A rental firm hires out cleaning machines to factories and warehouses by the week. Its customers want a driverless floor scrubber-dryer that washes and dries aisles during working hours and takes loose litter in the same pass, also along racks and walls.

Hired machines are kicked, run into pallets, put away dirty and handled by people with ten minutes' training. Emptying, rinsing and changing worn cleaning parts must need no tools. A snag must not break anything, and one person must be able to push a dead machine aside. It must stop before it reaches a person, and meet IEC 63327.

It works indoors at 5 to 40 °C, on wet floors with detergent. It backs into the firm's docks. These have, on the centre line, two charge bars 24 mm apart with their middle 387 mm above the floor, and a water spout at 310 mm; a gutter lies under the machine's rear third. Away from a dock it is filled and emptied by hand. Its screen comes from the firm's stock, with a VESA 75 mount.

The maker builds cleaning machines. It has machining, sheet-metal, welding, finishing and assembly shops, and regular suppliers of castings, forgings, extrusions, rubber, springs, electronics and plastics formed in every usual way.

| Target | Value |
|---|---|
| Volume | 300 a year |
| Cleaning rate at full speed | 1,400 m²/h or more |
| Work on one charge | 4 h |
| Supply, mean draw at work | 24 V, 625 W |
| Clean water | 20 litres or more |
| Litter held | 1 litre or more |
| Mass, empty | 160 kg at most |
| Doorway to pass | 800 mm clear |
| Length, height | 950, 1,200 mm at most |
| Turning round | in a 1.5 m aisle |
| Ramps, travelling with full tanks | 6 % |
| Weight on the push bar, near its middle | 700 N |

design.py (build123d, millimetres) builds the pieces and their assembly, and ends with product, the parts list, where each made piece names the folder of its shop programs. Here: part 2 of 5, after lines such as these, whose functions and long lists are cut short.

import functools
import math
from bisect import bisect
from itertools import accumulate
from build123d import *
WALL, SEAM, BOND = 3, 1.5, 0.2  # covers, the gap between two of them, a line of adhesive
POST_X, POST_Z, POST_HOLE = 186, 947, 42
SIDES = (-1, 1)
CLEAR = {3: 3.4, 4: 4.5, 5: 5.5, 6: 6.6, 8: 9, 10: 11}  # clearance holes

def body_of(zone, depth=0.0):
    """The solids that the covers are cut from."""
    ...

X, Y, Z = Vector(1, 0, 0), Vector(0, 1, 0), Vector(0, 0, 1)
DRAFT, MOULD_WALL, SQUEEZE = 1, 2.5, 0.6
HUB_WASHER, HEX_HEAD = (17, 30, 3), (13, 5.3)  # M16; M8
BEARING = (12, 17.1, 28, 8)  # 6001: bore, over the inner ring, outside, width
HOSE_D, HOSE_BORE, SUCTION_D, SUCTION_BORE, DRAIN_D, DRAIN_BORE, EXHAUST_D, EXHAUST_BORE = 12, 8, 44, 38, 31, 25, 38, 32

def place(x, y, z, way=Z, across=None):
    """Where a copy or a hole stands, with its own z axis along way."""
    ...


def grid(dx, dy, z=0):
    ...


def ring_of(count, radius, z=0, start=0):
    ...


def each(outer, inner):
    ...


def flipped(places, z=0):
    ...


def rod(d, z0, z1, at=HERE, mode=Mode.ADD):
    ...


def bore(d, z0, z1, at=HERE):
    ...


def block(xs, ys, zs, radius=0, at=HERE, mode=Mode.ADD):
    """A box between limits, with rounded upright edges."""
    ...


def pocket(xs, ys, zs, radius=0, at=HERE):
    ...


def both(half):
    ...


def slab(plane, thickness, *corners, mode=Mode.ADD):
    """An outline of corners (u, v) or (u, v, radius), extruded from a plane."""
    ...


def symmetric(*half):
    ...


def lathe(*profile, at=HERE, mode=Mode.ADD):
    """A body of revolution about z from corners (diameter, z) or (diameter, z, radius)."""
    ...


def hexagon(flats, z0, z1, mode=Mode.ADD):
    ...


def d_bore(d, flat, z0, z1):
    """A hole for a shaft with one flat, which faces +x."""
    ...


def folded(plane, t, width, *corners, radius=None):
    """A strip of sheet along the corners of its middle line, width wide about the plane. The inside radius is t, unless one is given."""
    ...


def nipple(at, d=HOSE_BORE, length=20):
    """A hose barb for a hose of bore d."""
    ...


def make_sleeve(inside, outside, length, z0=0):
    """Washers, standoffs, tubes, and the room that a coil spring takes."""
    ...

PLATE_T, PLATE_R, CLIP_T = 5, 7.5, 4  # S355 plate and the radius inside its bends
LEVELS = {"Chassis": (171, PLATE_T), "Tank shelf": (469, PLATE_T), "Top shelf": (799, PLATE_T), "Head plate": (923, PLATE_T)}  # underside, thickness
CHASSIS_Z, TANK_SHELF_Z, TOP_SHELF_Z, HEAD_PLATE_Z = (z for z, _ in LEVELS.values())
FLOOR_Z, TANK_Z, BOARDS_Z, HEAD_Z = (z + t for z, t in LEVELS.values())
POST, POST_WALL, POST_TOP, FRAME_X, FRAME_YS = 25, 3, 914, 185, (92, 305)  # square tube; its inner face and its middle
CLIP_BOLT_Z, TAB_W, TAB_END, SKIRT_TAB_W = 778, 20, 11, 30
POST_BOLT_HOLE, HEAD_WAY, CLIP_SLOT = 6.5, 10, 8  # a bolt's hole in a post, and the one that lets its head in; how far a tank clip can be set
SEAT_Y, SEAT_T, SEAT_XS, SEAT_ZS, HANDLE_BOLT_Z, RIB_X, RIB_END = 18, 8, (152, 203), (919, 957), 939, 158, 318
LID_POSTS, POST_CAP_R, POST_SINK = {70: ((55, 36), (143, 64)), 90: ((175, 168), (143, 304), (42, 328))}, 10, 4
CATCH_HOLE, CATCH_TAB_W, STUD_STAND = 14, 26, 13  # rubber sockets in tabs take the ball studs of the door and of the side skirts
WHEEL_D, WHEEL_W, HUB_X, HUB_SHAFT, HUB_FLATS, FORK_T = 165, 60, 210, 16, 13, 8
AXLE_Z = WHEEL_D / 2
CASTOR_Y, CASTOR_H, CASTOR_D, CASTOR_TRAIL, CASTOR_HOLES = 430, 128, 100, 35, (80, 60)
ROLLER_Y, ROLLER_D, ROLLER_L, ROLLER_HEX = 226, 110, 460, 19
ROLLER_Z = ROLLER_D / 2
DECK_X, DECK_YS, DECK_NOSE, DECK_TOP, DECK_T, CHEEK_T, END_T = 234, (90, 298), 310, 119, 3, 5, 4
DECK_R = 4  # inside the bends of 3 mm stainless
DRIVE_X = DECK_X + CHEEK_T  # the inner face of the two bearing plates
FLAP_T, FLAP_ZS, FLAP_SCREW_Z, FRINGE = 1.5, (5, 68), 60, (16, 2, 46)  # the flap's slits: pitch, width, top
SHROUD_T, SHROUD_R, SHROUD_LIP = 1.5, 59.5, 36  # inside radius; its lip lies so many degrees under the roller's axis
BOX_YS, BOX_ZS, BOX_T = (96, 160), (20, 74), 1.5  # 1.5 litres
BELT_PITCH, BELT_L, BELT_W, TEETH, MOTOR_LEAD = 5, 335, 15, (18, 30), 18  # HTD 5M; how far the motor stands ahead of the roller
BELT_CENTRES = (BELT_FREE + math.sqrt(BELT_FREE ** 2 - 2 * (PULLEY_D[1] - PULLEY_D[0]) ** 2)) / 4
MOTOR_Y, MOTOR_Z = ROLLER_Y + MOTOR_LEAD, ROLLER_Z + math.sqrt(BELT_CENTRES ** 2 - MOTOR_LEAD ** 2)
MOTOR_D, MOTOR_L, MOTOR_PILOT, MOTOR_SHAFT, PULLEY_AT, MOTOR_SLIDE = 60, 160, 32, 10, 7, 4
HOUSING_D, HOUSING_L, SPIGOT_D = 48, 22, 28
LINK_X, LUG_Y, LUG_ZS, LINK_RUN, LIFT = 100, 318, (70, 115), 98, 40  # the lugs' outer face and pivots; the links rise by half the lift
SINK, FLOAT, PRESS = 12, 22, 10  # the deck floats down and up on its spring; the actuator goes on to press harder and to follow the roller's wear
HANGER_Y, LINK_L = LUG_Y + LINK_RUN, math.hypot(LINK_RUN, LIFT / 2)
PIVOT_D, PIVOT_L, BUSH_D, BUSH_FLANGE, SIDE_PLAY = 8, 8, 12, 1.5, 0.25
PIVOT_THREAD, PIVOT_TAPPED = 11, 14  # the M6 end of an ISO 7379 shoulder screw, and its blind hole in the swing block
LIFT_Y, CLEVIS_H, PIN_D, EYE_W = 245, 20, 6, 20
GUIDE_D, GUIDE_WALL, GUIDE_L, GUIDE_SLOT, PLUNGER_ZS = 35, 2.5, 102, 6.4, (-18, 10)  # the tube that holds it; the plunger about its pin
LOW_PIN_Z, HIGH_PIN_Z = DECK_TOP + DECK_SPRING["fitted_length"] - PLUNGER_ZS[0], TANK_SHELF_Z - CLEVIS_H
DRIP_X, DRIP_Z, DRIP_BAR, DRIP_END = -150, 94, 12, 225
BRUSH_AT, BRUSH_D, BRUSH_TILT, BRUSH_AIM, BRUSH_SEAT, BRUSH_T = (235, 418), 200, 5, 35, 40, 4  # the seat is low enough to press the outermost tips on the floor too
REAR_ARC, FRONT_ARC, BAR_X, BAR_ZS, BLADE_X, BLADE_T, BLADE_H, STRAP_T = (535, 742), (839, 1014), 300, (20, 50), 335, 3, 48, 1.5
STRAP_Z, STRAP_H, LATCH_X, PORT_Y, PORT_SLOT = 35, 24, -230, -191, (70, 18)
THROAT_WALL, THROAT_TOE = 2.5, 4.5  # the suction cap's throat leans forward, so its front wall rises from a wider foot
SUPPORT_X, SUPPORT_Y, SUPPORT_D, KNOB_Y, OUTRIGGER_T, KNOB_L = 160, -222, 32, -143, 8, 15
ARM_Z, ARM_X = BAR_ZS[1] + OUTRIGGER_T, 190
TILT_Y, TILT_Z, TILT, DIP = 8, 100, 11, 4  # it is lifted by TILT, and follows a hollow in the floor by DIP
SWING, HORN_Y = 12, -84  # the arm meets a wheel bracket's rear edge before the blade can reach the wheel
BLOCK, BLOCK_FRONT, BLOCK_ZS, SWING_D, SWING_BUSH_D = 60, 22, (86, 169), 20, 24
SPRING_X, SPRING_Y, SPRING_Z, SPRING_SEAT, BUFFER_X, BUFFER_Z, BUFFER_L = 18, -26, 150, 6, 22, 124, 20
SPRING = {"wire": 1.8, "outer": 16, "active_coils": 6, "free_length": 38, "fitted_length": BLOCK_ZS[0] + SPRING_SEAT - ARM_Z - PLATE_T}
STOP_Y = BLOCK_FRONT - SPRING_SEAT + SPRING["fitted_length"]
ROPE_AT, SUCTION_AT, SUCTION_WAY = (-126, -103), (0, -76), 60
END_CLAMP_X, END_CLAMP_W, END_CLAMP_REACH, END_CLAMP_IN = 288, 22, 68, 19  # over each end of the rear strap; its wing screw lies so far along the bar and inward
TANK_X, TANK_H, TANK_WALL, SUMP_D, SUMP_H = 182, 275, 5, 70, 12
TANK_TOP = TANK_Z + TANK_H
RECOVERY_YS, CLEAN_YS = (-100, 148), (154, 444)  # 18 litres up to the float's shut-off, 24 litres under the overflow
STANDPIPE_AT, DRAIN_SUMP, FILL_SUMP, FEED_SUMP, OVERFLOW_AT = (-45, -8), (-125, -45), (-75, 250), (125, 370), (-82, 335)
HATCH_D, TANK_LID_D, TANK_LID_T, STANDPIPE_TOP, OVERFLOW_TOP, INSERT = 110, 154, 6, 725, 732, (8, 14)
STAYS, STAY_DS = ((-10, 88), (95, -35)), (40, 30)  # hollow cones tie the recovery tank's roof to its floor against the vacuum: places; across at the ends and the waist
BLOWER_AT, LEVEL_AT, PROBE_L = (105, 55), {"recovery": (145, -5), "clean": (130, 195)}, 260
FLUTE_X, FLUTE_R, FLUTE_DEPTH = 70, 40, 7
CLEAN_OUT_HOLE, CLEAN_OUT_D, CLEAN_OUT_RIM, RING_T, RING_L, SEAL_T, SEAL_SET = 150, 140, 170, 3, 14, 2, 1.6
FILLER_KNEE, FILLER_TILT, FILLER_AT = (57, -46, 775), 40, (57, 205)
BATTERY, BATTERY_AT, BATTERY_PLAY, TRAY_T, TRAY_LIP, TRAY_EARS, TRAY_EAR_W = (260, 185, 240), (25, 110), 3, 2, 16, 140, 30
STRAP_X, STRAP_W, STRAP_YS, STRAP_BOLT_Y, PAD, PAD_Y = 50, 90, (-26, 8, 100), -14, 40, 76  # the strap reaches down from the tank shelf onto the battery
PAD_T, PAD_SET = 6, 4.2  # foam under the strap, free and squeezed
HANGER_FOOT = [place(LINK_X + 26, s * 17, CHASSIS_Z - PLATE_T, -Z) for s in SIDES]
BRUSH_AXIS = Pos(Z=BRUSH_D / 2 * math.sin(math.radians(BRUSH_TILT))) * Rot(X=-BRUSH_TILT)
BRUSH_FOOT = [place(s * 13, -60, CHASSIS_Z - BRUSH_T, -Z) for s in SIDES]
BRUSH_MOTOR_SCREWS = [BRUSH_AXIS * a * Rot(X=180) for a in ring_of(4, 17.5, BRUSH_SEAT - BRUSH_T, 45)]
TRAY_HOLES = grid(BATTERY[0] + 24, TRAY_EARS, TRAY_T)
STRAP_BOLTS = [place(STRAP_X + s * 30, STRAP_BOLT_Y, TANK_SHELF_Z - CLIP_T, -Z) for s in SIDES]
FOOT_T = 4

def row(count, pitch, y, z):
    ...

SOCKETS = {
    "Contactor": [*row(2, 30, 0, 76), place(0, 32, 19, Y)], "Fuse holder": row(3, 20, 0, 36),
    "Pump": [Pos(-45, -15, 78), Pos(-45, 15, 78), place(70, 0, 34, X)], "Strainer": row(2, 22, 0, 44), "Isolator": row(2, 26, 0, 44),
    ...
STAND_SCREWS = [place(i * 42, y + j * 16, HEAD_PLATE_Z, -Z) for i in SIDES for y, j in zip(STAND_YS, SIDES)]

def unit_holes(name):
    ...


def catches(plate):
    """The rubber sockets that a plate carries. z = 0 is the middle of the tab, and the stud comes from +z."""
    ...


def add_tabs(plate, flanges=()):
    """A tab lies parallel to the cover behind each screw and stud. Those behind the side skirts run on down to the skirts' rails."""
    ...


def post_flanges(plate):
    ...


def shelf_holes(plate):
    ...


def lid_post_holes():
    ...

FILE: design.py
def make_head_plate():
    z, t = LEVELS["Head plate"]
    with BuildPart() as p:
        slab(Plane.XY.offset(z), t, *symmetric((135, -22, 20), (135, SEAT_Y + SEAT_T, 5), (200, SEAT_Y + SEAT_T), (200, 326, 10), (130, 362, 30)))
        add_tabs("Head plate", post_flanges("Head plate"))
        shelf_holes("Head plate")
        bore(CLEAR[4], -t, 0, STAND_SCREWS)
        bore(8, 0, t, lid_post_holes())
    return p.part


def make_handle_seat():
    (x0, x1), (z0, z1) = (x - POST_X for x in SEAT_XS), (z - HANDLE_BOLT_Z for z in SEAT_ZS)
    with BuildPart() as p:
        slab(Plane.XY.offset(-SEAT_T / 2), SEAT_T, (x0, z0, 4), (x1, z0, 4), (x1, z1, 16), (x0, z1, 4))
        bore(CLEAR[10], *both(SEAT_T / 2))
    return p.part


def make_handle_rib():
    rear, top = SEAT_Y + SEAT_T, SEAT_ZS[1] - 3
    with BuildPart() as p:
        slab(Plane.YZ.offset(-PLATE_T / 2), PLATE_T, (rear, HEAD_Z), (RIB_END, HEAD_Z), (RIB_END, HEAD_Z + 10, 4), (FRAME_YS[0] + 40, top, 50), (rear, top))
    return p.part


def make_lid_post(length):
    """It is screwed up until its cap bears on the lid, and locked under the head plate."""
    with BuildPart() as p:
        lathe((0, -length), (6.8, -length), (8, 0.6 - length), (8, 0), (0, 0))
        hexagon(HEX_HEAD[0], 0, HEX_HEAD[1])
    return p.part


def make_post_cap():
    with BuildPart() as p:
        lathe((0, -POST_SINK), (2 * POST_CAP_R, -POST_SINK), (2 * POST_CAP_R, POST_CAP_R, POST_CAP_R - 0.5), (0, POST_CAP_R))
        hexagon(HEX_HEAD[0] - SQUEEZE, -POST_SINK, HEX_HEAD[1] - POST_SINK, Mode.SUBTRACT)
    return p.part


def make_tank_clip():
    t, top = CLIP_T, CLIP_BOLT_Z - TANK_TOP
    with BuildPart() as p:
        folded(Plane.XZ, t, POST, (-45, t / 2), (-t / 2, t / 2), (-t / 2, top + CLIP_SLOT / 2 + TAB_END))
        with BuildSketch(Plane(place(0, 0, top, -X, Z))):
            SlotCenterToCenter(CLIP_SLOT, CLEAR[5])
        extrude(amount=t, mode=Mode.SUBTRACT)
    return p.part


def ball_stud():
    """It comes from +z and snaps through a rubber socket."""
    bore_d, half = CATCH_HOLE - 4, PLATE_T / 2 + 2
    lathe((0, -half - 6), (bore_d - 3, -half - 6), (bore_d + 1.4, -half - 2), (bore_d + 1.4, -half - 1), (bore_d + 0.4, -half), (bore_d + 0.4, half), (0, half))


def door_peg(plate, s, walls):
    """Its block is bonded inside the door, so many walls under the skin."""
    at, shoulder = catches(plate)[s > 0], PLATE_T / 2 + 2
    with BuildPart() as p:
        if plate == "Top shelf":
            block(both(13), both(12), (shoulder, 70), 4)
        else:
            block(sorted((-s * 10, s * 40)), both(13), (shoulder, shoulder + 30), 4)
        add(at.inverse() * body_of("middle", walls * (WALL + BOND)), mode=Mode.INTERSECT)
        ball_stud()
    return p.part


def make_left_top_peg():
    return door_peg("Top shelf", -1, 2)


def make_right_top_peg():
    return door_peg("Top shelf", 1, 2)


def make_left_side_peg():
    return door_peg("Tank shelf", -1, 1)


def make_right_side_peg():
    return door_peg("Tank shelf", 1, 1)


STUD_TOP = PLATE_T / 2 + STUD_STAND - 0.05


def make_skirt_stud():
    with BuildPart() as p:
        ball_stud()
        rod(18, PLATE_T / 2 + 2, STUD_TOP)
        bore(4, STUD_TOP - 9, STUD_TOP)
    return p.part


def make_battery_tray():
    half_x, half_y = ((size + BATTERY_PLAY + TRAY_T) / 2 for size in BATTERY[:2])
    with BuildPart() as p:
        for plane, lip, width in ((Plane.YZ, half_y, BATTERY[0] - 20), (Plane.XZ, half_x, TRAY_EARS - TRAY_EAR_W - 10)):
            folded(plane, TRAY_T, width, *symmetric((lip, TRAY_LIP), (lip, TRAY_T / 2)))
        block(both(half_x + 17), both(TRAY_EAR_W / 2), (0, TRAY_T), 4, [Pos(Y=s * TRAY_EARS / 2) for s in SIDES])
        bore(CLEAR[5], -TRAY_T, 0, TRAY_HOLES)
    return p.part


BATTERY_TOP = FLOOR_Z + TRAY_T + BATTERY[2]
STRAP_PADS = [Pos(STRAP_X + s * (STRAP_W - PAD) / 2, PAD_Y, BATTERY_TOP + PAD_SET) for s in SIDES]


def make_battery_strap():
    (rear, web, front), high, low = STRAP_YS, TANK_SHELF_Z - CLIP_T / 2, BATTERY_TOP + PAD_SET + CLIP_T / 2
    with BuildPart() as p:
        folded(Plane.YZ.offset(STRAP_X), CLIP_T, STRAP_W, (rear, high), (web, high), (web, low), (front, low))
        bore(CLEAR[5], -CLIP_T, 0, STRAP_BOLTS)
    return p.part


def make_strap_pad():
    """It sticks under the strap."""
    with BuildPart() as p:
        block(both(PAD / 2), both(PAD / 2), (-PAD_T, 0))
    return p.part


# ================================================================ traction

def hub_shaft_section(play, z0, z1, at, mode):
    with BuildSketch(Plane(at * Pos(Z=z0))) as s:
        Circle((HUB_SHAFT + play) / 2)
        Rectangle(30, HUB_FLATS + play, mode=Mode.INTERSECT)
    extrude(s.sketch, z1 - z0, mode=mode)


def make_wheel_bracket():
    """The hub motor's flats sit in a slot, which takes its torque and lets the wheel drop out."""
    play, low = 0.3, 48
    with BuildPart() as p:
        slab(Plane.YZ, FORK_T, (HORN_Y, CHASSIS_Z), (HORN_Y, low, 2), (36, low, 10), (60, CHASSIS_Z))
        hub_shaft_section(play, 0, FORK_T, place(0, 0, AXLE_Z, X, Z), Mode.SUBTRACT)
        pocket((0, FORK_T), both((HUB_FLATS + play) / 2), (low, AXLE_Z))
    return p.part


def make_hub_stator():
    with BuildPart() as p:
        lathe((0, 0), (30, 0), (30, 7), (120, 7), (120, 47), (0, 47))
        hub_shaft_section(0, -20, 0, Location(), Mode.ADD)
        bore(9, -20, 10)  # the lead leaves through the shaft
    return p.part


RELEASE_TURN, RELEASE_ZS = 15, (0.5, 4.5)


def make_brake_lever():
    """A cam ring on the hub's neck. Lifted by hand from behind, it holds the brake open without power, and its switch locks the drive out."""
    with BuildPart() as p:
        with BuildSketch(Plane.XY.offset(RELEASE_ZS[0])):
            Circle(24)
            SlotCenterPoint((0, 56), (0, 0), 16)
            Circle(15.05, mode=Mode.SUBTRACT)
        extrude(amount=RELEASE_ZS[1] - RELEASE_ZS[0])
        rod(16, RELEASE_ZS[0], RELEASE_ZS[1] + 12, [Pos(Y=112)])  # the grip points outward
    return p.part


def make_hub_wheel():
    # Rotor, bearings and tyre are one solid
    z0, z1 = 5, 5 + WHEEL_W
    with BuildPart() as p:
        lathe((30.1, z0), (WHEEL_D, z0, 10), (WHEEL_D, z1, 10), (132, z1), (126, z1 - 5), (60, z1 - 5), (54, z1 - 1), (0, z1 - 1),
              (0, 47.05), (120.1, 47.05), (120.1, 6.95), (30.1, 6.95))
    return p.part


def make_castor_stand():
    with BuildPart() as p:
        folded(Plane.YZ, PLATE_T, 108, *symmetric((55, CHASSIS_Z), (55, CASTOR_H + PLATE_T / 2)), radius=PLATE_R)
        bore(CLEAR[8], 0, PLATE_T, grid(*CASTOR_HOLES, CASTOR_H))
    return p.part


def make_castor_plate():
    with BuildPart() as p:
        block(both(52), both(42), (-4, 0), 10)
        lathe((0, -4), (58, -4), (58, -12), (20, -12), (20, -20), (34, -20), (34, -24), (0, -24))
        bore(CLEAR[8], -4, 0, grid(*CASTOR_HOLES))
    return p.part


def castor_fork(top, axle_y, axle_z, width, t, head, axle):
    for x in (-width / 2 - t, width / 2):
        slab(Plane.YZ.offset(x), t, (head, top), (-head, top), (axle_y - axle * 1.3, axle_z - axle, axle), (axle_y + axle * 1.1, axle_z - axle, axle))
    rod(axle, *both(width / 2 + t + 2), [place(0, axle_y, axle_z, X)])


def make_castor_fork():
    with BuildPart() as p:
        rod(64, -19.95, -12.05)
        castor_fork(-16, -CASTOR_TRAIL, CASTOR_D / 2 - CASTOR_H, 36, 3, 24, 12)
        bore(20.1, -20, -12)
    return p.part


def make_wheel(d, width, axle):
    with BuildPart() as p:
        lathe((axle + 0.1, -width / 2 - 1.5), (axle * 1.8, -width / 2 - 1.5), (axle * 2, -width / 2), (d, -width / 2, width / 5), (d, width / 2, width / 5),
              (axle * 2, width / 2), (axle * 1.8, width / 2 + 1.5), (axle + 0.1, width / 2 + 1.5))
    return p.part


# ================================================================ side brushes

def make_brush_bracket():
    seat = [BRUSH_AXIS * Pos(0, y, BRUSH_SEAT - BRUSH_T / 2) for y in (26, -38)]
    (y0, z0), (y1, z1), top = *((a.position.Y, a.position.Z) for a in seat), CHASSIS_Z - BRUSH_T / 2
    with BuildPart() as p:
        folded(Plane.YZ, BRUSH_T, 50, (y0, z0), (y1, z1), (y1, top), (-72, top), radius=5.5)
        bore(22.2, BRUSH_SEAT - 5, BRUSH_SEAT + 1, [BRUSH_AXIS])
        bore(CLEAR[4], -BRUSH_T - 1, 1, BRUSH_MOTOR_SCREWS)
        bore(CLEAR[5], -BRUSH_T, 0, BRUSH_FOOT)
    return p.part


def gearmotor(d, length, pilot, pilot_h, shaft, screws, screw_d):
    """Its face is at z = 0 and its shaft points to +z."""
    lathe((0, -length), (d - 8, -length), (d - 3, 3 - length), (d - 3, -0.4 * length), (d, -0.4 * length), (d, 0), (pilot, 0), (pilot, pilot_h), (0, pilot_h))
    bore(shaft + 0.1, -15, pilot_h)
    bore(screw_d, -10, 0, screws)


def make_brush_motor():
    with BuildPart() as p:
        gearmotor(42, 88, 22, 2, 10, ring_of(4, 17.5, 0, 45), 4)
    return p.part


def make_brush_shaft():
    with BuildPart() as p:
        lathe((0, -14.95), (10, -14.95), (10, 14), (8, 14), (8, 22), (7, 22.5), (7, 24), (8, 24.5), (8, 25), (6.5, 26), (0, 26))
        pocket((3, 5), both(5), (14, 26))
    return p.part


def make_side_brush():
    """Nylon tufts in a polypropylene hub; z = 0 at their tips. Its slit collet snaps into the shaft's groove, and pulls off by hand."""
    # The tufts are one slit cone, bent as they lie on the floor; free, they reach 6 mm lower
    low, high = BRUSH_SEAT - 26.2, BRUSH_SEAT - 14
    with BuildPart() as p:
        lathe((0, low), (96, low), (96, high - 5), (70, high), (0, high))
        lathe((84, low + 4), (92, low + 6), (BRUSH_D, 6), (BRUSH_D, 0), (BRUSH_D - 36, 0), (78, low))
        pocket((0, 60), both(0.8), (0, high), at=ring_of(30, 50))
        d_bore(8.1, 1, low, high)
        lathe((8.2, BRUSH_SEAT - 22.1), (7.2, BRUSH_SEAT - 22.6), (7.2, BRUSH_SEAT - 23.9), (8.2, BRUSH_SEAT - 24.4))
        lathe((10.6, low), (14, low), (14, high - 3), (10.6, high - 3), mode=Mode.SUBTRACT)
        pocket((0, 6), both(0.6), (low, high - 3), at=ring_of(4, 0, 0, 45))
    return p.part


# ================================================================ brush deck: stainless steel

ROLLER_ENDS = [place(s * DRIVE_X, ROLLER_Y, ROLLER_Z, s * X, Z) for s in SIDES]  # idler, drive
ROLLER_MOTOR = place(DRIVE_X, MOTOR_Y, MOTOR_Z, X, Z)
ROLLER_MOTOR_SOCKET, ACTUATOR_SOCKET = place(MOTOR_D / 2 + 6, 0, 21 - MOTOR_L, X), place(-29, 25, -29, -X)
HOUSING_SCREWS, MOTOR_SCREWS = ring_of(3, 20, END_T, 60), ring_of(4, 24, END_T, 45)
PLATE_SPOTS, BELT_COVER_SPOTS, BOX_SCREW_AT = ((178, 106), (301, 106), (301, 46)), ((ROLLER_Y - 40, 66), (ROLLER_Y + 42, 66)), (128, 88)
PLATE_BOLTS = [place(s * (DRIVE_X + END_T), y, z, s * X) for s in SIDES for y, z in PLATE_SPOTS]
BELT_COVER_SCREWS = [place(DRIVE_X + END_T + MOULD_WALL, y, z, X) for y, z in BELT_COVER_SPOTS]
BEARING_ZS = (-2 - 2 * BEARING[3], -2 - BEARING[3])
LINKS = [place(s * (LINK_X + SIDE_PLAY + BUSH_FLANGE), HANGER_Y, z + LIFT / 2, s * X, (0, -LINK_RUN, -LIFT / 2)) for s in SIDES for z in LUG_ZS]
HANGER_PIVOTS = [place(s * LINK_X, HANGER_Y, z + LIFT / 2, s * X) for s in SIDES for z in LUG_ZS]
LUG_PIVOTS = [place(s * LINK_X, LUG_Y, z, s * X) for s in SIDES for z in LUG_ZS]
DRIP_INLET, DRIP_BAR_AT = place(DRIP_X, DECK_YS[1], DRIP_Z, Y), Pos(0, DECK_YS[1] - DECK_T - DRIP_BAR / 2, DRIP_Z)
FLAP_X, FLAP_SCREWS = DECK_X - 2, [place(140 * (k - 1.5), DECK_YS[1] + FLAP_T + STRAP_T, FLAP_SCREW_Z, Y) for k in range(4)]
DRIP_JETS = [Pos(50 * k, 0, -DRIP_BAR / 2) for k in range(-4, 5)]


def across_deck(*spots):
    return [place(0, y, z, X) for y, z in spots]


def make_deck_hood():
    (rear, front), inset = DECK_YS, DECK_T / 2
    with BuildPart() as p:
        folded(Plane.YZ, DECK_T, 2 * DECK_X, (rear + inset - 1, BOX_ZS[1] - 4), (rear + inset - 1, DECK_TOP - inset), (front - inset, DECK_TOP - inset), (front - inset, FLAP_SCREW_Z - 10), radius=DECK_R)
        bore(8, DECK_TOP - DECK_T, DECK_TOP, [Pos(0, LIFT_Y)])  # drains the spring's tube
        bore(16, -DECK_T, 0, [DRIP_INLET])  # clears the nipple and its weld
        bore(4, -10, 0, FLAP_SCREWS)
    return p.part


def make_deck_shroud():
    """At 600 rpm the bristles' tips run at 3.5 m/s, and at 2.8 when worn by 10 mm. This wall turns the litter that they throw over the roller and back into the box."""
    inner, outer = ([(r * math.cos(a), r * math.sin(a)) for a in map(math.radians, (-SHROUD_LIP, 0, 90))] for r in (SHROUD_R, SHROUD_R + SHROUD_T))
    with BuildPart() as p:
        with BuildSketch(Plane.YZ.offset(-DECK_X)):
            with BuildLine():
                ThreePointArc(*inner)
                ThreePointArc(*outer)
                Line(inner[0], outer[0])
                Line(inner[2], outer[2])
            make_face()
        extrude(amount=2 * DECK_X, dir=X)
    return p.part


def on_hood_front(out, t, zs):
    block(both(FLAP_X), (DECK_YS[1] + out, DECK_YS[1] + out + t), zs)
    bore(CLEAR[4], -10, 0, FLAP_SCREWS)


def make_deck_flap():
    """A fringe that litter pushes aside on its way in. It keeps in what the roller throws forward."""
    pitch, width, top = FRINGE
    with BuildPart() as p:
        on_hood_front(0, FLAP_T, FLAP_ZS)
        pocket(both(width / 2), (0, FLAP_T), (0, top), at=row(2 * FLAP_X // pitch - 1, pitch, DECK_YS[1], 0))
    return p.part


def make_flap_strip():
    with BuildPart() as p:
        on_hood_front(FLAP_T, STRAP_T, (FLAP_SCREW_Z - 8, FLAP_SCREW_Z + 8))
    return p.part


def make_deck_cheek():
    """The roller drops out through the arch; the debris box slides through the window."""
    (y0, y1), (z0, z1), radius = BOX_YS, BOX_ZS, ROLLER_D / 2 + 2
    with BuildPart() as p:
        slab(Plane.YZ, CHEEK_T, (DECK_YS[0] - 3, SINK + 2, 4), (DECK_NOSE, SINK + 2, 8), (DECK_NOSE, DECK_TOP + 4, 8), (DECK_YS[0] - 3, DECK_TOP + 4, 8))
        bore(2 * radius, 0, CHEEK_T, across_deck((ROLLER_Y, ROLLER_Z)))
        pocket((0, CHEEK_T), (ROLLER_Y - radius, ROLLER_Y + radius), (0, ROLLER_Z))
        slab(Plane.YZ, CHEEK_T, (y0 - 1, z0, 2), (y1 + 1, z0, 2), (y1 + 1, z1 + 2, 1), (y0 - 1, z1 + 2, 1), mode=Mode.SUBTRACT)
        bore(5, 0, CHEEK_T, across_deck(*PLATE_SPOTS, BOX_SCREW_AT))
    return p.part


def make_deck_lug():
    front = DECK_YS[1]
    with BuildPart() as p:
        slab(Plane.YZ, PLATE_T, (front, FLAP_ZS[1] + 2), (front + 6, FLAP_ZS[1] + 2, 2), (front + 6, LUG_ZS[0] - 13, 4), (LUG_Y + 13, LUG_ZS[0] - 13, 10), (LUG_Y + 13, DECK_TOP + 8, 10), (front - 30, DECK_TOP + 8, 4),
             (front - 30, DECK_TOP), (front, DECK_TOP, DECK_R + DECK_T))
        bore(6, 0, PLATE_T, across_deck(*((LUG_Y, z) for z in LUG_ZS)))
    return p.part

def make_drip_bar():
    """Square tube with nine jets. Its caps and its nipple are welded on all round, and it is tried with water, before it is stitched into the hood."""
    with BuildPart() as p:
        block(both(DRIP_END), both(DRIP_BAR / 2), both(DRIP_BAR / 2))
        pocket(both(DRIP_END), both(DRIP_BAR / 2 - BOX_T), both(DRIP_BAR / 2 - BOX_T))
        bore(1.5, 0, BOX_T, DRIP_JETS)
        bore(6, 0, DRIP_BAR, [place(DRIP_X, 0, 0, Y)])
    return p.part


def make_drip_cap():
    """It leaves a ledge of the tube's end for the weld."""
    with BuildPart() as p:
        block(both(DRIP_BAR / 2 - 0.75), both(DRIP_BAR / 2 - 0.75), (0, BOX_T), 1)
    return p.part


def make_drip_nipple():
    with BuildPart() as p:
        rod(10, -DECK_T, 5)
        nipple(Pos(Z=5))
        bore(5.6, -DECK_T, 5)
    return p.part


def bearing_plate(*more):
    slab(Plane.YZ, END_T, (DECK_NOSE, 20, 8), (DECK_NOSE, DECK_TOP, 8), *more, (166, DECK_TOP, 8), (166, 20, 8))
    bore(SPIGOT_D + 0.2, 0, END_T, across_deck((ROLLER_Y, ROLLER_Z)))
    bore(CLEAR[4], -END_T, 0, each([Pos(X=-DRIVE_X) * ROLLER_ENDS[1]], HOUSING_SCREWS))
    bore(CLEAR[5], 0, END_T, across_deck(*PLATE_SPOTS))


def make_idler_plate():
    with BuildPart() as p:
        bearing_plate()
    return p.part


def make_drive_plate():
    """The motor slides in slots to tension the belt."""
    motor = Pos(X=-DRIVE_X) * ROLLER_MOTOR
    with BuildPart() as p:
        bearing_plate((MOTOR_Y + 34, DECK_TOP, 6), (MOTOR_Y + 34, MOTOR_Z + 34, 30), (MOTOR_Y - 34, MOTOR_Z + 34, 30), (MOTOR_Y - 34, DECK_TOP, 6))
        with BuildSketch(Plane(motor)):
            SlotCenterToCenter(MOTOR_SLIDE, MOTOR_PILOT + 0.2)
            with Locations(*(tuple(a.position)[:2] for a in MOTOR_SCREWS)):
                SlotCenterToCenter(MOTOR_SLIDE, CLEAR[5])
        extrude(amount=END_T, mode=Mode.SUBTRACT)
        bore(4, 0, END_T, across_deck(*BELT_COVER_SPOTS))
    return p.part


# The two 6001 bearings lie between the lip and a DIN 472 ring
HOUSING_GROOVE = (29.4, BEARING_ZS[0] - 1.3, BEARING_ZS[0])
HOUSING_PROFILE = ((23, 3.5), (SPIGOT_D - 1, 3.5), (SPIGOT_D, 3), (SPIGOT_D, 0), (HOUSING_D - 1, 0), (HOUSING_D, -0.5), (HOUSING_D, 0.5 - HOUSING_L),
                   (HOUSING_D - 1, -HOUSING_L), (BEARING[2] + 1, -HOUSING_L), (BEARING[2], 0.5 - HOUSING_L), (BEARING[2], -2), (23, -2))
DOG_ZS, CLIP_GROOVE = (-50, -HOUSING_L - 1), (9, PULLEY_AT, PULLEY_AT + 1.15)
SHAFT_END = {"idler": PULLEY_AT + 4, "drive": PULLEY_AT + BELT_W + 2}
FLAT = 1.5  # the depth of the flats on the pulleys' shafts


def make_bearing_housing():
    with BuildPart() as p:
        lathe(*HOUSING_PROFILE)
        bore(*HOUSING_GROOVE)
        bore(4, -END_T - 12, 0, HOUSING_SCREWS)
    return p.part


def make_circlip():
    with BuildPart() as p:
        rod(HOUSING_GROOVE[0], -1.2, 0)
        bore(24.5, -1.2, 0)
        pocket((10, 20), both(3), (-1.2, 0))
    return p.part


def stub_profile(kind):
    """From the free end to the hexagon."""
    d, end = BEARING[0], SHAFT_END[kind]
    return (d - 1, end), (d, end - 0.5), (d, BEARING_ZS[0]), (16, BEARING_ZS[0]), (16, DOG_ZS[1])


def stub(kind):
    with BuildPart() as p:
        hexagon(ROLLER_HEX, *DOG_ZS)
        lathe((0, DOG_ZS[0]), (ROLLER_HEX - 2, DOG_ZS[0]), (ROLLER_HEX + 4, DOG_ZS[0] + 3), (ROLLER_HEX + 4, DOG_ZS[1]), (0, DOG_ZS[1]), mode=Mode.INTERSECT)
        lathe((0, SHAFT_END[kind]), *stub_profile(kind), (0, DOG_ZS[1]))
        if kind == "idler":
            groove, z0, z1 = CLIP_GROOVE
            lathe((groove, z0), (20, z0), (20, z1), (groove, z1), mode=Mode.SUBTRACT)
        else:
            pocket((BEARING[0] / 2 - FLAT, 10), both(10), (PULLEY_AT, SHAFT_END[kind]))
    return p.part


def make_idler_stub():
    return stub("idler")


def make_drive_dog():
    return stub("drive")


SPACER = (BEARING[0] + 0.1, 16, PULLEY_AT + 2)


def make_spacer():
    return make_sleeve(*SPACER)


def make_roller():
    """Rows of nylon bristles on a polypropylene core, with a hexagon socket at each end."""
    # Each row is one stiff strip; the bristles bend by a few millimetres on the floor
    ends = [place(s * DRIVE_X, 0, 0, s * X, Z) for s in SIDES]
    with BuildPart() as p:
        with BuildSketch(Plane.YZ.offset(-ROLLER_L / 2)):
            Circle(35)
            with PolarLocations(40, 12):
                Rectangle(34, 8)
            Circle(ROLLER_D / 2, mode=Mode.INTERSECT)
        extrude(amount=ROLLER_L)
        bore(HOUSING_D + 6, DOG_ZS[1] - 2, 0, ends)
        with BuildSketch(*(Plane(end * Pos(Z=DOG_ZS[0] - 1)) for end in ends)):
            RegularPolygon(ROLLER_HEX / 2 + 0.1, 6, major_radius=False)
        extrude(amount=30, mode=Mode.SUBTRACT)
    return p.part


def make_roller_motor():
    with BuildPart() as p:
        gearmotor(MOTOR_D, MOTOR_L, MOTOR_PILOT, 3, MOTOR_SHAFT, [a * Pos(Z=-END_T) for a in MOTOR_SCREWS], 5)
        plugs([ROLLER_MOTOR_SOCKET], 14)
    return p.part


def make_motor_shaft():
    with BuildPart() as p:
        rod(MOTOR_SHAFT, -14.95, SHAFT_END["drive"])
        pocket((MOTOR_SHAFT / 2 - FLAT, 10), both(10), (PULLEY_AT, SHAFT_END["drive"]))
    return p.part


PULLEYS = {"Motor pulley": (TEETH[0], MOTOR_SHAFT, ROLLER_MOTOR), "Roller pulley": (TEETH[1], BEARING[0], ROLLER_ENDS[1])}


def tip_d(teeth):
    return teeth * BELT_PITCH / math.pi - 1.14


def set_screw_place(name):
    return place(PULLEYS[name][1] / 2 - FLAT + 8, 0, PULLEY_AT + 1 + BELT_W / 2, X)


def make_pulley(name):
    """Only the motor's has flanges, so that the belt slides on over the roller's."""
    teeth, shaft, _ = PULLEYS[name]
    z0, z1 = PULLEY_AT, SHAFT_END["drive"]
    with BuildPart() as p:
        rod(tip_d(teeth), z0, z1)
        bore(3.2, z0, z1, ring_of(teeth, tip_d(teeth) / 2 - 0.55))
        for z in (z0, z1 - 0.8) if teeth == TEETH[0] else ():
            rod(tip_d(teeth) + 5, z, z + 0.8)
        d_bore(shaft + 0.02, FLAT, z0, z1)
        bore(5, -10, 20, [set_screw_place(name)])
    return p.part


def round_pulleys(plane, big, small, height, mode=Mode.ADD, taper=0):
    """The outline that wraps a circle at the roller and one at the motor."""
    lean = math.asin((big - small) / BELT_CENTRES)
    way = Vector(MOTOR_Y - ROLLER_Y, MOTOR_Z - ROLLER_Z).normalized()
    sides = [way * math.sin(lean) + Z.cross(way) * s * math.cos(lean) for s in SIDES]
    a, b = Vector(ROLLER_Y, ROLLER_Z), Vector(MOTOR_Y, MOTOR_Z)
    with BuildSketch(plane) as s:
        with BuildLine():
            ThreePointArc(a + sides[1] * big, a - way * big, a + sides[0] * big)
            Line(a + sides[0] * big, b + sides[0] * small)
            ThreePointArc(b + sides[0] * small, b + way * small, b + sides[1] * small)
            Line(b + sides[1] * small, a + sides[1] * big)
        make_face()
    extrude(s.sketch, height, plane.z_dir, taper=taper, mode=mode)


def make_belt():
    # Its back, without the teeth
    small, big = (tip_d(n) / 2 for n in TEETH)
    plane = Plane.YZ.offset(DRIVE_X + PULLEY_AT + 1)
    with BuildPart() as p:
        round_pulleys(plane, big + 1.7, small + 1.7, BELT_W)
        round_pulleys(plane, big, small, BELT_W, Mode.SUBTRACT)
    return p.part


BELT_COVER, BELT_COVER_RS, BELT_COVER_DEPTH = Plane.YZ.offset(DRIVE_X + END_T), (29, 31), SHAFT_END["drive"] - END_T + 1  # inside


def make_belt_cover():
    with BuildPart() as p:
        round_pulleys(BELT_COVER, *(r + MOULD_WALL for r in BELT_COVER_RS), BELT_COVER_DEPTH + MOULD_WALL, taper=DRAFT)
        fillet(p.faces().sort_by(Axis.X)[-1].edges(), MOULD_WALL + 1)
        slab(BELT_COVER, MOULD_WALL, *((y + i * 8, z + j * 8, 6) for (y, z), i, j in ((BELT_COVER_SPOTS[k], i, j) for k, i, j in ((0, -1, -1), (1, 1, -1), (1, 1, 1), (0, -1, 1)))))
        round_pulleys(BELT_COVER, *BELT_COVER_RS, BELT_COVER_DEPTH, Mode.SUBTRACT, DRAFT)
        fillet(p.faces().filter_by(Axis.X).sort_by(Axis.X)[-2].edges(), 1)
        bore(CLEAR[4], -MOULD_WALL, 0, BELT_COVER_SCREWS)
    return p.part


def make_debris_box():
    """What the roller throws over its top strikes the hood's rear wall and falls into this trough."""
    (y0, y1), (z0, z1), inset = BOX_YS, BOX_ZS, BOX_T / 2
    with BuildPart() as p:
        folded(Plane.YZ, BOX_T, 2 * DRIVE_X, (y0 + inset, z1), (y0 + inset, z0 + inset), (y1 - inset, z0 + inset), (y1 - inset, z1))
        bore(4, z0, z0 + BOX_T, [Pos(60 * k, (y0 + y1) / 2) for k in range(-3, 4)])  # drains
    return p.part


def make_box_end():
    (y0, y1), (z0, z1) = BOX_YS, BOX_ZS
    with BuildPart() as p:
        slab(Plane.YZ, BOX_T, (y0, z0, 2 * BOX_T), (y1, z0, 2 * BOX_T), (y1, z1), (y0, z1))
    return p.part


def make_box_front():
    (y0, y1), z0 = BOX_YS, BOX_ZS[0]
    with BuildPart() as p:
        slab(Plane.YZ, BOX_T, (y0 - 4, z0 - 4, 4), (y1 + 4, z0 - 4, 4), (y1 + 4, BOX_SCREW_AT[1] + 10, 10), (y0 - 4, BOX_SCREW_AT[1] + 10, 10))
        bore(CLEAR[5], 0, BOX_T, across_deck(BOX_SCREW_AT))
    return p.part


def make_flat_screw(length):
    with BuildPart() as p:
        lathe((0, -length), (3.2, -length), (4, 0.4 - length), (4, 0), (16, 0), (16, 3), (15, 3.5), (0, 3.5))
    return p.part


def make_thumb_screw(length):
    with BuildPart() as p:
        lathe((0, -length), (4, -length), (5, 0.5 - length), (5, 0), (10, 0), (10, 5), (19, 5), (20, 5.5), (20, 10.5), (19, 11), (0, 11))
    return p.part


# ---------------------------------------------------------------- its lift: four parallel links, and a screw actuator that works through a spring

def make_hanger():
    x, z = LINK_X - PLATE_T / 2, CHASSIS_Z - PLATE_T / 2
    with BuildPart() as p:
        folded(Plane.XZ, PLATE_T, 60, (x + 43, z), (x, z), (x, LUG_ZS[0] + LIFT / 2 - 13), radius=PLATE_R)
        for s in SIDES:
            slab(Plane.YZ.offset(LINK_X - PLATE_T), PLATE_T, (s * 30, 135), (s * 35, 135), (s * 35, 70), (s * 12, 70), (s * 12, LUG_ZS[0] + LIFT / 2 - 13), mode=Mode.SUBTRACT)
        bore(6, LINK_X - PLATE_T, LINK_X, across_deck(*((0, z + LIFT / 2) for z in LUG_ZS)))
        bore(CLEAR[6], -PLATE_T, 0, HANGER_FOOT)
    return p.part


def make_link():
    with BuildPart() as p:
        with BuildSketch():
            SlotCenterPoint((LINK_L / 2, 0), (0, 0), 24)
        extrude(amount=PLATE_T)
        bore(BUSH_D, 0, PLATE_T, [Pos(X=x) for x in (0, LINK_L)])
    return p.part


def bush_profile(shaft, seat, length):
    """Flanged, and shut in at both ends; z = 0 is under the flange. Its bore closes by half its play when it is pressed in."""
    inside, outside = shaft + 0.2, seat + 0.09
    return ((inside, length), (seat - 0.6, length), (outside, length - 0.6), (outside, 0), (seat + 6, 0), (seat + 6, -BUSH_FLANGE), (inside, -BUSH_FLANGE))


PIVOT_BUSH, SWING_BUSH = bush_profile(PIVOT_D, BUSH_D, PIVOT_L - BUSH_FLANGE - 2 * SIDE_PLAY), bush_profile(SWING_D, SWING_BUSH_D, 15)


def make_pivot_bush():
    with BuildPart() as p:
        lathe(*PIVOT_BUSH)
    return p.part


def make_shoulder_screw():
    """ISO 7379; z = 0 is its shoulder."""
    with BuildPart() as p:
        lathe((0, -PIVOT_THREAD), (5, -PIVOT_THREAD), (6, 0.5 - PIVOT_THREAD), (6, 0), (PIVOT_D, 0), (PIVOT_D, PIVOT_L), (13, PIVOT_L), (13, PIVOT_L + 5.5), (0, PIVOT_L + 5.5))
        hexagon(4, PIVOT_L + 2, PIVOT_L + 5.5, Mode.SUBTRACT)
    return p.part


def make_clevis():
    half = EYE_W / 2 + 0.5
    with BuildPart() as p:
        slab(Plane.YZ.offset(-half - 3), 2 * half + 6, *symmetric((15, 0), (9, CLEVIS_H + 9, 8)))
        pocket(both(half), both(20), (3, 40))
        bore(CLEAR[8], 0, 3)
        bore(PIN_D + 0.1, *both(20), [place(0, 0, CLEVIS_H, X)])
    return p.part


PIN_GRIPS = {"Clevis pin": EYE_W + 7.2, "Float pin": GUIDE_D + 0.4}
PINS = {"Clevis pin": place(-EYE_W / 2 - 3.5, LIFT_Y, HIGH_PIN_Z, -X), "Float pin": place(-GUIDE_D / 2 - 0.2, LIFT_Y, LOW_PIN_Z, -X)}


def pin_profile(name):
    grip = PIN_GRIPS[name]
    return (PIN_D - 1, -grip - 3), (PIN_D, -grip - 2.5), (PIN_D, 0), (10, 0), (10, 2.5)


def pin_groove(name):
    return 5, -PIN_GRIPS[name] - 0.75, -PIN_GRIPS[name]


def headed_pin(name):
    profile, (groove, z0, z1) = pin_profile(name), pin_groove(name)
    with BuildPart() as p:
        lathe((0, profile[0][1]), *profile, (0, profile[-1][1]))
        lathe((groove, z0), (20, z0), (20, z1), (groove, z1), mode=Mode.SUBTRACT)
    return p.part


def make_clevis_pin():
    return headed_pin("Clevis pin")


def make_float_pin():
    return headed_pin("Float pin")


GUIDE_SLOT_ZS = [LOW_PIN_Z - DECK_TOP + dz for dz in ((GUIDE_SLOT - PIN_D) / 2 - FLOAT, SINK - (GUIDE_SLOT - PIN_D) / 2)]


def make_spring_guide():
    """The pin rides in its slots. At their top the actuator takes the deck's weight and lifts it."""
    with BuildPart() as p:
        rod(GUIDE_D, 0, GUIDE_L)
        bore(GUIDE_D - 2 * GUIDE_WALL, 0, GUIDE_L)
        with BuildSketch(Plane.YZ):
            SlotCenterPoint((0, sum(GUIDE_SLOT_ZS) / 2), (0, GUIDE_SLOT_ZS[1]), GUIDE_SLOT)
        extrude(amount=GUIDE_D, both=True, mode=Mode.SUBTRACT)
    return p.part


PLUNGER_D, PLUNGER_BORE, PLUNGER_FLOOR = GUIDE_D - 2 * GUIDE_WALL - 0.5, EYE_W + 1, -9
PLUNGER = ((PLUNGER_D - 1, PLUNGER_ZS[1]), (PLUNGER_D, PLUNGER_ZS[1] - 0.5), (PLUNGER_D, PLUNGER_ZS[0]))


def make_plunger():
    """It takes the end of the actuator's rod, and stands on the spring."""
    with BuildPart() as p:
        lathe((0, PLUNGER_ZS[1]), *PLUNGER, (0, PLUNGER_ZS[0]))
        bore(PLUNGER_BORE, PLUNGER_FLOOR, PLUNGER_ZS[1])
        bore(PIN_D + 0.1, *both(20), [place(0, 0, 0, X)])
    return p.part


def make_coil(spring):
    return make_sleeve(spring["outer"] - 2 * spring["wire"], spring["outer"], spring["fitted_length"])


def make_rubber_mount(d, high, thread):
    """Bonded between two steel discs, each with a blind thread."""
    with BuildPart() as p:
        lathe((0, 0), (d, 0), (d, 2), (d - 4, high / 2), (d, high - 2), (d, high), (0, high))
        bore(thread, 0, 0.45 * high)
        bore(thread, 0.55 * high, high)
    return p.part


ROD_OUT, ROD_BORE_L = SINK + LIFT + 30, 125  # of the lowered actuator: from the eye to the tube, and inside it


def make_deck_actuator():
    """Hangs from its pin at the origin. Its motor stands beside the tube."""
    length = HIGH_PIN_Z - LOW_PIN_Z - ROD_OUT
    with BuildPart() as p:
        block(both(EYE_W / 2), both(7), (-14, 6.5), 2)
        block(both(21), (-21, 62), (-46, -14), 20)
        rod(32, -length, -46)
        rod(38, -140, -46, [Pos(Y=41)])
        plugs([ACTUATOR_SOCKET])
        bore(EYE_W + 0.1, -length, -length + ROD_BORE_L)
        bore(PIN_D + 0.1, *both(20), [place(0, 0, 0, X)])
    return p.part


def make_deck_rod():
    end = ROD_OUT + ROD_BORE_L - SINK - LIFT - 1
    with BuildPart() as p:
        lathe((0, -6.5), (EYE_W - 2, -6.5), (EYE_W, -5.5), (EYE_W, end), (0, end))
        bore(PIN_D + 0.1, *both(20), [place(0, 0, 0, X)])
    return p.part


# ================================================================ squeegee

def on_arc(arc, x, out=0.0):
    """A place on a blade's arc at the straps' height; its z axis points away from the bar, and out is measured that way."""
    way = Vector(x, -math.sqrt(arc[1] ** 2 - x * x)).normalized()
    facing = way if arc is REAR_ARC else -way
    return place(*(Vector(0, arc[0], STRAP_Z) + way * arc[1] + facing * out), facing, Z.cross(facing))


def arc_strip(arc, out, t, xs, zs, mode=Mode.ADD):
    """A rolled strip, out from the bar's face."""
    x0, x1 = xs
    inner, outer = ([tuple(on_arc(arc, x, d).position)[:2] for x in (x0, (x0 + x1) / 2, x1)] for d in (out, out + t))
    with BuildSketch(Plane.XY.offset(zs[0])) as s:
        with BuildLine():
            ThreePointArc(*inner)
            ThreePointArc(*outer)
            Line(inner[0], outer[0])
            Line(inner[2], outer[2])
        make_face()
    extrude(s.sketch, zs[1] - zs[0], Z, mode=mode)


STRAP_SCREW_XS = {REAR_ARC: both(END_CLAMP_X), FRONT_ARC: (-250, -125, 0, 125, 250)}  # the front ones clear wheels and skirt at full swing
STRAP_SCREWS = {arc: [on_arc(arc, x, BLADE_T + STRAP_T) for x in xs] for arc, xs in STRAP_SCREW_XS.items()}
STRAP_ZS, STRAP_SCREW_L = (STRAP_Z - STRAP_H / 2, STRAP_Z + STRAP_H / 2), 12
OUTRIGGERS = [Pos(s * SUPPORT_X, 0, BAR_ZS[1]) for s in SIDES]
OUTRIGGER_HOLES = [Pos(s * 9, -176, OUTRIGGER_T) for s in SIDES]
CAP_SCREWS = [Pos(s * 48, PORT_Y + 1, BAR_ZS[1] + 4) for s in SIDES]
END_CLAMP_TOP = BAR_ZS[1] - STRAP_Z
END_CLAMP_HOLES = [place(-s * END_CLAMP_REACH, END_CLAMP_TOP + STRAP_T, -END_CLAMP_IN, Y, X) for s in SIDES]
WING_SCREWS = [at * hole for at, hole in zip(STRAP_SCREWS[REAR_ARC], END_CLAMP_HOLES)]
SPOUT = place(0, -160, 78, (0, math.cos(math.pi / 6), math.sin(math.pi / 6)), X)
SUPPORTS = [Pos(s * SUPPORT_X, SUPPORT_Y, 0) for s in SIDES]
KNOBS = [Pos(s * SUPPORT_X, KNOB_Y, ARM_Z + PLATE_T) for s in SIDES]
TILT_PIVOTS = [place(s * BLOCK / 2, TILT_Y, TILT_Z, s * X) for s in SIDES]
SWING_BUSHES = [Pos(Z=BLOCK_ZS[0]), place(0, 0, BLOCK_ZS[1], -Z)]
# Two springs centre the block, and two press the arm down: with its weight, 50 N on the blades
SPRINGS = [*(place(s * SPRING_X, BLOCK_FRONT - SPRING_SEAT, SPRING_Z, Y) for s in SIDES), *(place(s * SPRING_X, SPRING_Y, BLOCK_ZS[0] + SPRING_SEAT, -Z) for s in SIDES)]
SPRING_PEGS, BUFFERS = flipped(SPRINGS, SPRING["fitted_length"]), [place(s * BUFFER_X, STOP_Y, BUFFER_Z, -Y) for s in SIDES]
ROD_END_Z = 138
NOTCH, NOTCH_XS = (8, 8), range(-280, 281, 80)
STRAP_XS = {"front": both(BAR_X - 16), "long": (LATCH_X + 22, BAR_X), "short": (-BAR_X, LATCH_X + 18)}


def make_squeegee_bar():
    rear, front = ([tuple(on_arc(arc, x).position)[:2] for x in (-BAR_X, 0, BAR_X)] for arc in (REAR_ARC, FRONT_ARC))
    with BuildPart() as p:
        with BuildSketch(Plane.XY.offset(BAR_ZS[0])):
            with BuildLine():
                ThreePointArc(*rear)
                ThreePointArc(*front)
                Line(rear[0], front[0])
                Line(rear[2], front[2])
            make_face()
            with Locations((0, PORT_Y)):
                SlotOverall(*PORT_SLOT, mode=Mode.SUBTRACT)
        extrude(amount=BAR_ZS[1] - BAR_ZS[0], dir=Z)
        bore(6, -OUTRIGGER_T - 14, 0, each(OUTRIGGERS, OUTRIGGER_HOLES))
        bore(4, -4 - 10, 0, CAP_SCREWS)
        bore(4, -STRAP_T - 10, 0, WING_SCREWS)
        bore(4, -STRAP_SCREW_L - 1, 0, [a for screws in STRAP_SCREWS.values() for a in screws])
    return p.part


def blade(arc):
    with BuildPart() as p:
        arc_strip(arc, 0, BLADE_T, both(BLADE_X), (0, BLADE_H))
        bore(CLEAR[4], -6, 0, STRAP_SCREWS[arc])
        if arc is FRONT_ARC:  # notches let the water in
            pocket(both(NOTCH[0] / 2), (-STRAP_Z, NOTCH[1] - STRAP_Z), (-1, 5), at=[on_arc(arc, x) for x in NOTCH_XS])
    return p.part


def make_rear_blade():
    return blade(REAR_ARC)


def make_front_blade():
    return blade(FRONT_ARC)


def strap(arc, xs):
    with BuildPart() as p:
        arc_strip(arc, BLADE_T, STRAP_T, xs, STRAP_ZS)
        bore(CLEAR[4], -3, 1, STRAP_SCREWS[arc])
    return p.part


def make_front_strap():
    return strap(FRONT_ARC, STRAP_XS["front"])


def make_long_strap():
    return strap(REAR_ARC, STRAP_XS["long"])


def make_short_strap():
    return strap(REAR_ARC, STRAP_XS["short"])


def end_clamp(s):
    """It lies on the bar's end, and reaches down over the blade and the strap."""
    half, root, tip = END_CLAMP_W / 2, -3 * STRAP_T, END_CLAMP_REACH + 8
    corners = ((half, root), (half, -16, 2), (-tip, -END_CLAMP_IN - 9, 6), (-tip, 8 - END_CLAMP_IN, 6), (-half, root))
    with BuildPart() as p:
        folded(Plane.ZY, STRAP_T, END_CLAMP_W, (STRAP_T / 2, -STRAP_H / 2), (STRAP_T / 2, END_CLAMP_TOP + STRAP_T / 2), (root, END_CLAMP_TOP + STRAP_T / 2))
        slab(Plane.XZ.offset(-END_CLAMP_TOP - STRAP_T), STRAP_T, *((s * x, *rest) for x, *rest in corners))
        bore(CLEAR[4], 0, STRAP_T)
        bore(CLEAR[4], -STRAP_T, 0, [END_CLAMP_HOLES[s > 0]])
    return p.part


def make_left_end_clamp():
    return end_clamp(-1)


def make_right_end_clamp():
    return end_clamp(1)


def make_wing_screw():
    with BuildPart() as p:
        lathe((0, -8), (3.2, -8), (4, -7.6), (4, 0), (8, 0), (6, 5), (0, 5))
        slab(Plane.XZ.offset(-0.8), 1.6, *symmetric((2.5, 1), (10, 5, 2), (9, 11, 2), (2, 5)))
    return p.part


def make_strap_latch():
    """An over-centre latch and its keeper draw the two rear straps tight."""
    # Lever, loop and keeper are one solid, shut
    at = [on_arc(REAR_ARC, LATCH_X, BLADE_T + STRAP_T)]
    with BuildPart() as p:
        block((-38, 6), both(9), (-2, 1.5), 3, at)
        block((-44, -2), both(7), (1.5, 9), 3, at)
        block((26, 42), both(9), (-2, 1.5), 3, at)
        block((28, 34), both(5), (1.5, 8), 1, at)
        for s in SIDES:
            rod(2.5, -20, 36, each(at, [place(0, s * 8, 5, X)]))
        for x in (-20, 35):
            rod(3, *both(10), each(at, [place(x, 0, 5, Y)]))
        arc_strip(REAR_ARC, 0, BLADE_T + STRAP_T, both(BAR_X), (0, BLADE_H), Mode.SUBTRACT)
    return p.part


def make_suction_cap():
    width, depth = PORT_SLOT
    with BuildPart() as p:
        block(both(56), (PORT_Y - 13, PORT_Y + depth / 2 + THROAT_WALL + THROAT_TOE), (BAR_ZS[1], BAR_ZS[1] + 4), 10)
        for wall, toe, mode in ((THROAT_WALL, THROAT_TOE, Mode.ADD), (0, 0, Mode.SUBTRACT)):
            with BuildSketch(Plane.XY.offset(BAR_ZS[1] + 4)) as foot:
                with Locations((0, PORT_Y + toe / 2)):
                    RectangleRounded(width + 2 * wall, depth + 2 * wall + toe, 8 + wall)
            with BuildSketch(Plane(SPOUT)) as mouth:
                RectangleRounded(SUCTION_BORE - 5 + 2 * wall, SUCTION_BORE - 5 + 2 * wall, SUCTION_BORE / 2 - 2.8 + wall)
            loft([foot.sketch.face(), mouth.sketch.face()], mode=mode)
            extrude(mouth.sketch, 24, mode=mode)
        extrude(foot.sketch, -4, mode=Mode.SUBTRACT)
        bore(CLEAR[4], -4, 0, CAP_SCREWS)
    return p.part


def make_outrigger():
    with BuildPart() as p:
        slab(Plane.XY, OUTRIGGER_T, *symmetric((13, SUPPORT_Y - 13, 11), (21, -190, 20), (21, KNOB_Y + 13, 8)))
        bore(CLEAR[6], -OUTRIGGER_T, 0, OUTRIGGER_HOLES)
        bore(8, 0, OUTRIGGER_T, [Pos(0, y) for y in (SUPPORT_Y, KNOB_Y)])
    return p.part


def make_support_fork():
    """Its stem screws up and down in the outrigger to set the blades' deflection; two nuts lock it."""
    with BuildPart() as p:
        block(both(9.5), both(9), (SUPPORT_D + 3, SUPPORT_D + 7), 2)
        castor_fork(SUPPORT_D + 3, 0, SUPPORT_D / 2, 16, 1.5, 7, 5)
        rod(8, SUPPORT_D + 7, ARM_Z + 13)
    return p.part


def make_wing_knob():
    with BuildPart() as p:
        lathe((0, -KNOB_L), (8, -KNOB_L), (8, 0), (18, 0), (14, 17), (0, 17))
        slab(Plane.XZ.offset(-3), 6, *symmetric((6, 4), (22, 12, 5), (20, 26, 5), (5, 17)))
    return p.part


def on_horn(x):
    """A point of the arm's shoulder, which lies flat on a wheel bracket's rear edge at full swing."""
    return x, (HORN_Y - x * math.sin(math.radians(SWING))) / math.cos(math.radians(SWING))


def make_squeegee_arm():
    """The knobs sit in open slots, so that a squeegee that snags pulls off."""
    x, z, rear = BLOCK / 2 + SIDE_PLAY + BUSH_FLANGE + PLATE_T / 2, ARM_Z + PLATE_T / 2, KNOB_Y - 15
    with BuildPart() as p:
        slab(Plane.XY.offset(ARM_Z), PLATE_T, *symmetric((x - 14, TILT_Y), (x - 14, TILT_Y - 21, 2), (x + 10, TILT_Y - 21, 10), (*on_horn(ARM_X - 30), 20),
                                                         (*on_horn(ARM_X), 3), (ARM_X, rear, 8), (SUPPORT_X - 22, rear, 10), (40, -100, 30)))
        folded(Plane.XZ.offset(-TILT_Y), PLATE_T, 30, *symmetric((x, TILT_Z + 14), (x, z)), radius=6.5)
        bore(BUSH_D, 0, 10, TILT_PIVOTS)
        bore(CLEAR[8], -PLATE_T, 0, KNOBS)
        pocket(both(CLEAR[8] / 2), (rear - KNOB_Y, 0), (-PLATE_T, 0), at=KNOBS)
        bore(5, -PLATE_T, 0, SPRING_PEGS[2:])
        bore(6, ARM_Z, ARM_Z + PLATE_T, [Pos(ROPE_AT)])
    return p.part


def make_swing_block():
    with BuildPart() as p:
        block(both(BLOCK / 2), (BLOCK_FRONT - BLOCK, BLOCK_FRONT), BLOCK_ZS)
        bore(SWING_BUSH_D, *BLOCK_ZS)
        bore(6, -PIVOT_TAPPED, 0, TILT_PIVOTS)
        bore(SPRING["outer"] + 1, 0, SPRING_SEAT, SPRINGS)
    return p.part


POST_FOOT_Z, POST_HEAD = BLOCK_ZS[0] - BUSH_FLANGE, (32, 6)
SWING_POST = ((SWING_D - 2, CHASSIS_Z), (SWING_D, CHASSIS_Z - 1), (SWING_D, POST_FOOT_Z), (POST_HEAD[0], POST_FOOT_Z), (POST_HEAD[0], POST_FOOT_Z - POST_HEAD[1]))


def make_swing_post():
    with BuildPart() as p:
        lathe((0, CHASSIS_Z), *SWING_POST, (0, SWING_POST[-1][1]))
        bore(8, CHASSIS_Z - 22, CHASSIS_Z)
    return p.part


def make_swing_bush():
    with BuildPart() as p:
        lathe(*SWING_BUSH)
    return p.part


def make_stop_bracket():
    with BuildPart() as p:
        slab(Plane.XZ.offset(-STOP_Y - PLATE_T), PLATE_T, *symmetric((45, CHASSIS_Z), (34, BUFFER_Z - 12, 6)))
        bore(5, -PLATE_T, 0, SPRING_PEGS[:2] + BUFFERS)
    return p.part


def make_buffer():
    with BuildPart() as p:
        lathe((0, -8), (5, -8), (5, 0), (15, 0), (15, BUFFER_L), (0, BUFFER_L))
    return p.part


def feet(name, width, length):
    block(both(width / 2), both(length / 2), (0, FOOT_T), 5)
    bore(CLEAR[4], -FOOT_T, 0, unit_holes(name))


def make_squeegee_actuator():
    with BuildPart() as p:
        feet("Squeegee actuator", 46, 56)
        rod(34, 0, 90)
        block((-18, 52), both(18), (90, 118), 17)
        rod(30, 25, 90, [Pos(X=34)])
        plugs(SOCKETS["Squeegee actuator"])
        bore(14.1, 0, 70)
    return p.part


def make_squeegee_rod():
    with BuildPart() as p:
        rod(14, -8, FLOOR_Z - ROD_END_Z + 45)
        bore(5, *both(10), [place(0, 0, 0, Y)])
    return p.part


# ================================================================ water and air

def tank_solid(ys, sumps, inset):
    """The tank's shape, inset from its outside. It parts at half height; flutes stiffen its flats."""
    middle, length = sum(ys) / 2, ys[1] - ys[0]
    with BuildPart() as p:
        with BuildSketch(Plane.XY.offset(TANK_Z + TANK_H / 2)):
            with Locations((0, middle)):
                RectangleRounded(2 * (TANK_X - inset), length - 2 * inset, 45 - inset)
        extrude(amount=TANK_H / 2 - inset, both=True, taper=1)
        fillet([e for f in p.faces().filter_by(Plane.XY) for e in f.edges()], 15 - inset)
        for y, s in zip(ys, SIDES):
            centre, radius, zs = y + s * (FLUTE_R - FLUTE_DEPTH), FLUTE_R + inset, (TANK_Z - 1, TANK_TOP + 1)
            if y == RECOVERY_YS[0]:  # one wide flute, whose flat takes the clean-out ring
                pocket(both(CLEAN_OUT_RIM / 2 + radius), (centre - radius - 1, centre + radius), zs, radius)
            else:
                bore(2 * radius, *zs, [Pos(x, centre) for x in both(FLUTE_X)])
        lathe((0, 1), (SUMP_D + 4.2, 1), (SUMP_D + 4.2, 0), (SUMP_D - 2 * inset, 0, 2 + inset), (SUMP_D - 3 - 2 * inset, -SUMP_H, 6 - inset), (0, -SUMP_H),
              at=[Pos(*spot, TANK_Z + inset) for spot in sumps])
        if ys == RECOVERY_YS:
            (end, waist), half = (d + 2 * inset for d in STAY_DS), TANK_H / 2 - inset
            lathe((0, -half - 1), (end + 28, -half - 1), (end + 28, -half), (end, -half, 12 - inset), (waist, 0), (end, half, 12 - inset), (end + 28, half), (end + 28, half + 1), (0, half + 1),
                  at=[Pos(*spot, TANK_Z + TANK_H / 2) for spot in STAYS], mode=Mode.SUBTRACT)
        if ys[0] < LIFT_Y < ys[1]:  # a dome over the nut of the deck actuator's clevis
            lathe((0, -1), (70, -1), (70, 0), (48 + inset, 0, 12 - inset), (24 + inset, 16, 8 + inset), (0, 16), at=[Pos(0, LIFT_Y, TANK_Z + inset)], mode=Mode.SUBTRACT)
    return p.part


def tank(ys, sumps):
    return tank_solid(ys, sumps, 0) - tank_solid(ys, sumps, TANK_WALL)


SUMP_Z, FITTING_HOLE, LEVEL_HOLE, FLOAT_HOLE, FILLER_HOLE, PROBE_D = TANK_Z - SUMP_H, 16, 16, 46, 40, 8
CLEAN_OUT = place(0, RECOVERY_YS[0] + FLUTE_DEPTH, TANK_Z + TANK_H / 2, -Y, X)
LID_SCREWS = each([Pos(*STANDPIPE_AT, TANK_TOP)], ring_of(4, 67, 0, 45))

RECOVERY = (RECOVERY_YS, (STANDPIPE_AT, DRAIN_SUMP))
CLEAN = (CLEAN_YS, (FILL_SUMP, FEED_SUMP, OVERFLOW_AT))
TANK_HOLES = {  # top, bottom: (place, diameter)
    RECOVERY: ([(STANDPIPE_AT, HATCH_D), (BLOWER_AT, FLOAT_HOLE), (LEVEL_AT["recovery"], LEVEL_HOLE), *((tuple(a.position)[:2], INSERT[0]) for a in LID_SCREWS)],
               [(STANDPIPE_AT, SUCTION_BORE), (DRAIN_SUMP, DRAIN_BORE)]),
    CLEAN: ([(FILLER_AT, FILLER_HOLE), (LEVEL_AT["clean"], LEVEL_HOLE)], [(FILL_SUMP, FITTING_HOLE), (FEED_SUMP, FITTING_HOLE), (OVERFLOW_AT, SUCTION_BORE)]),
}
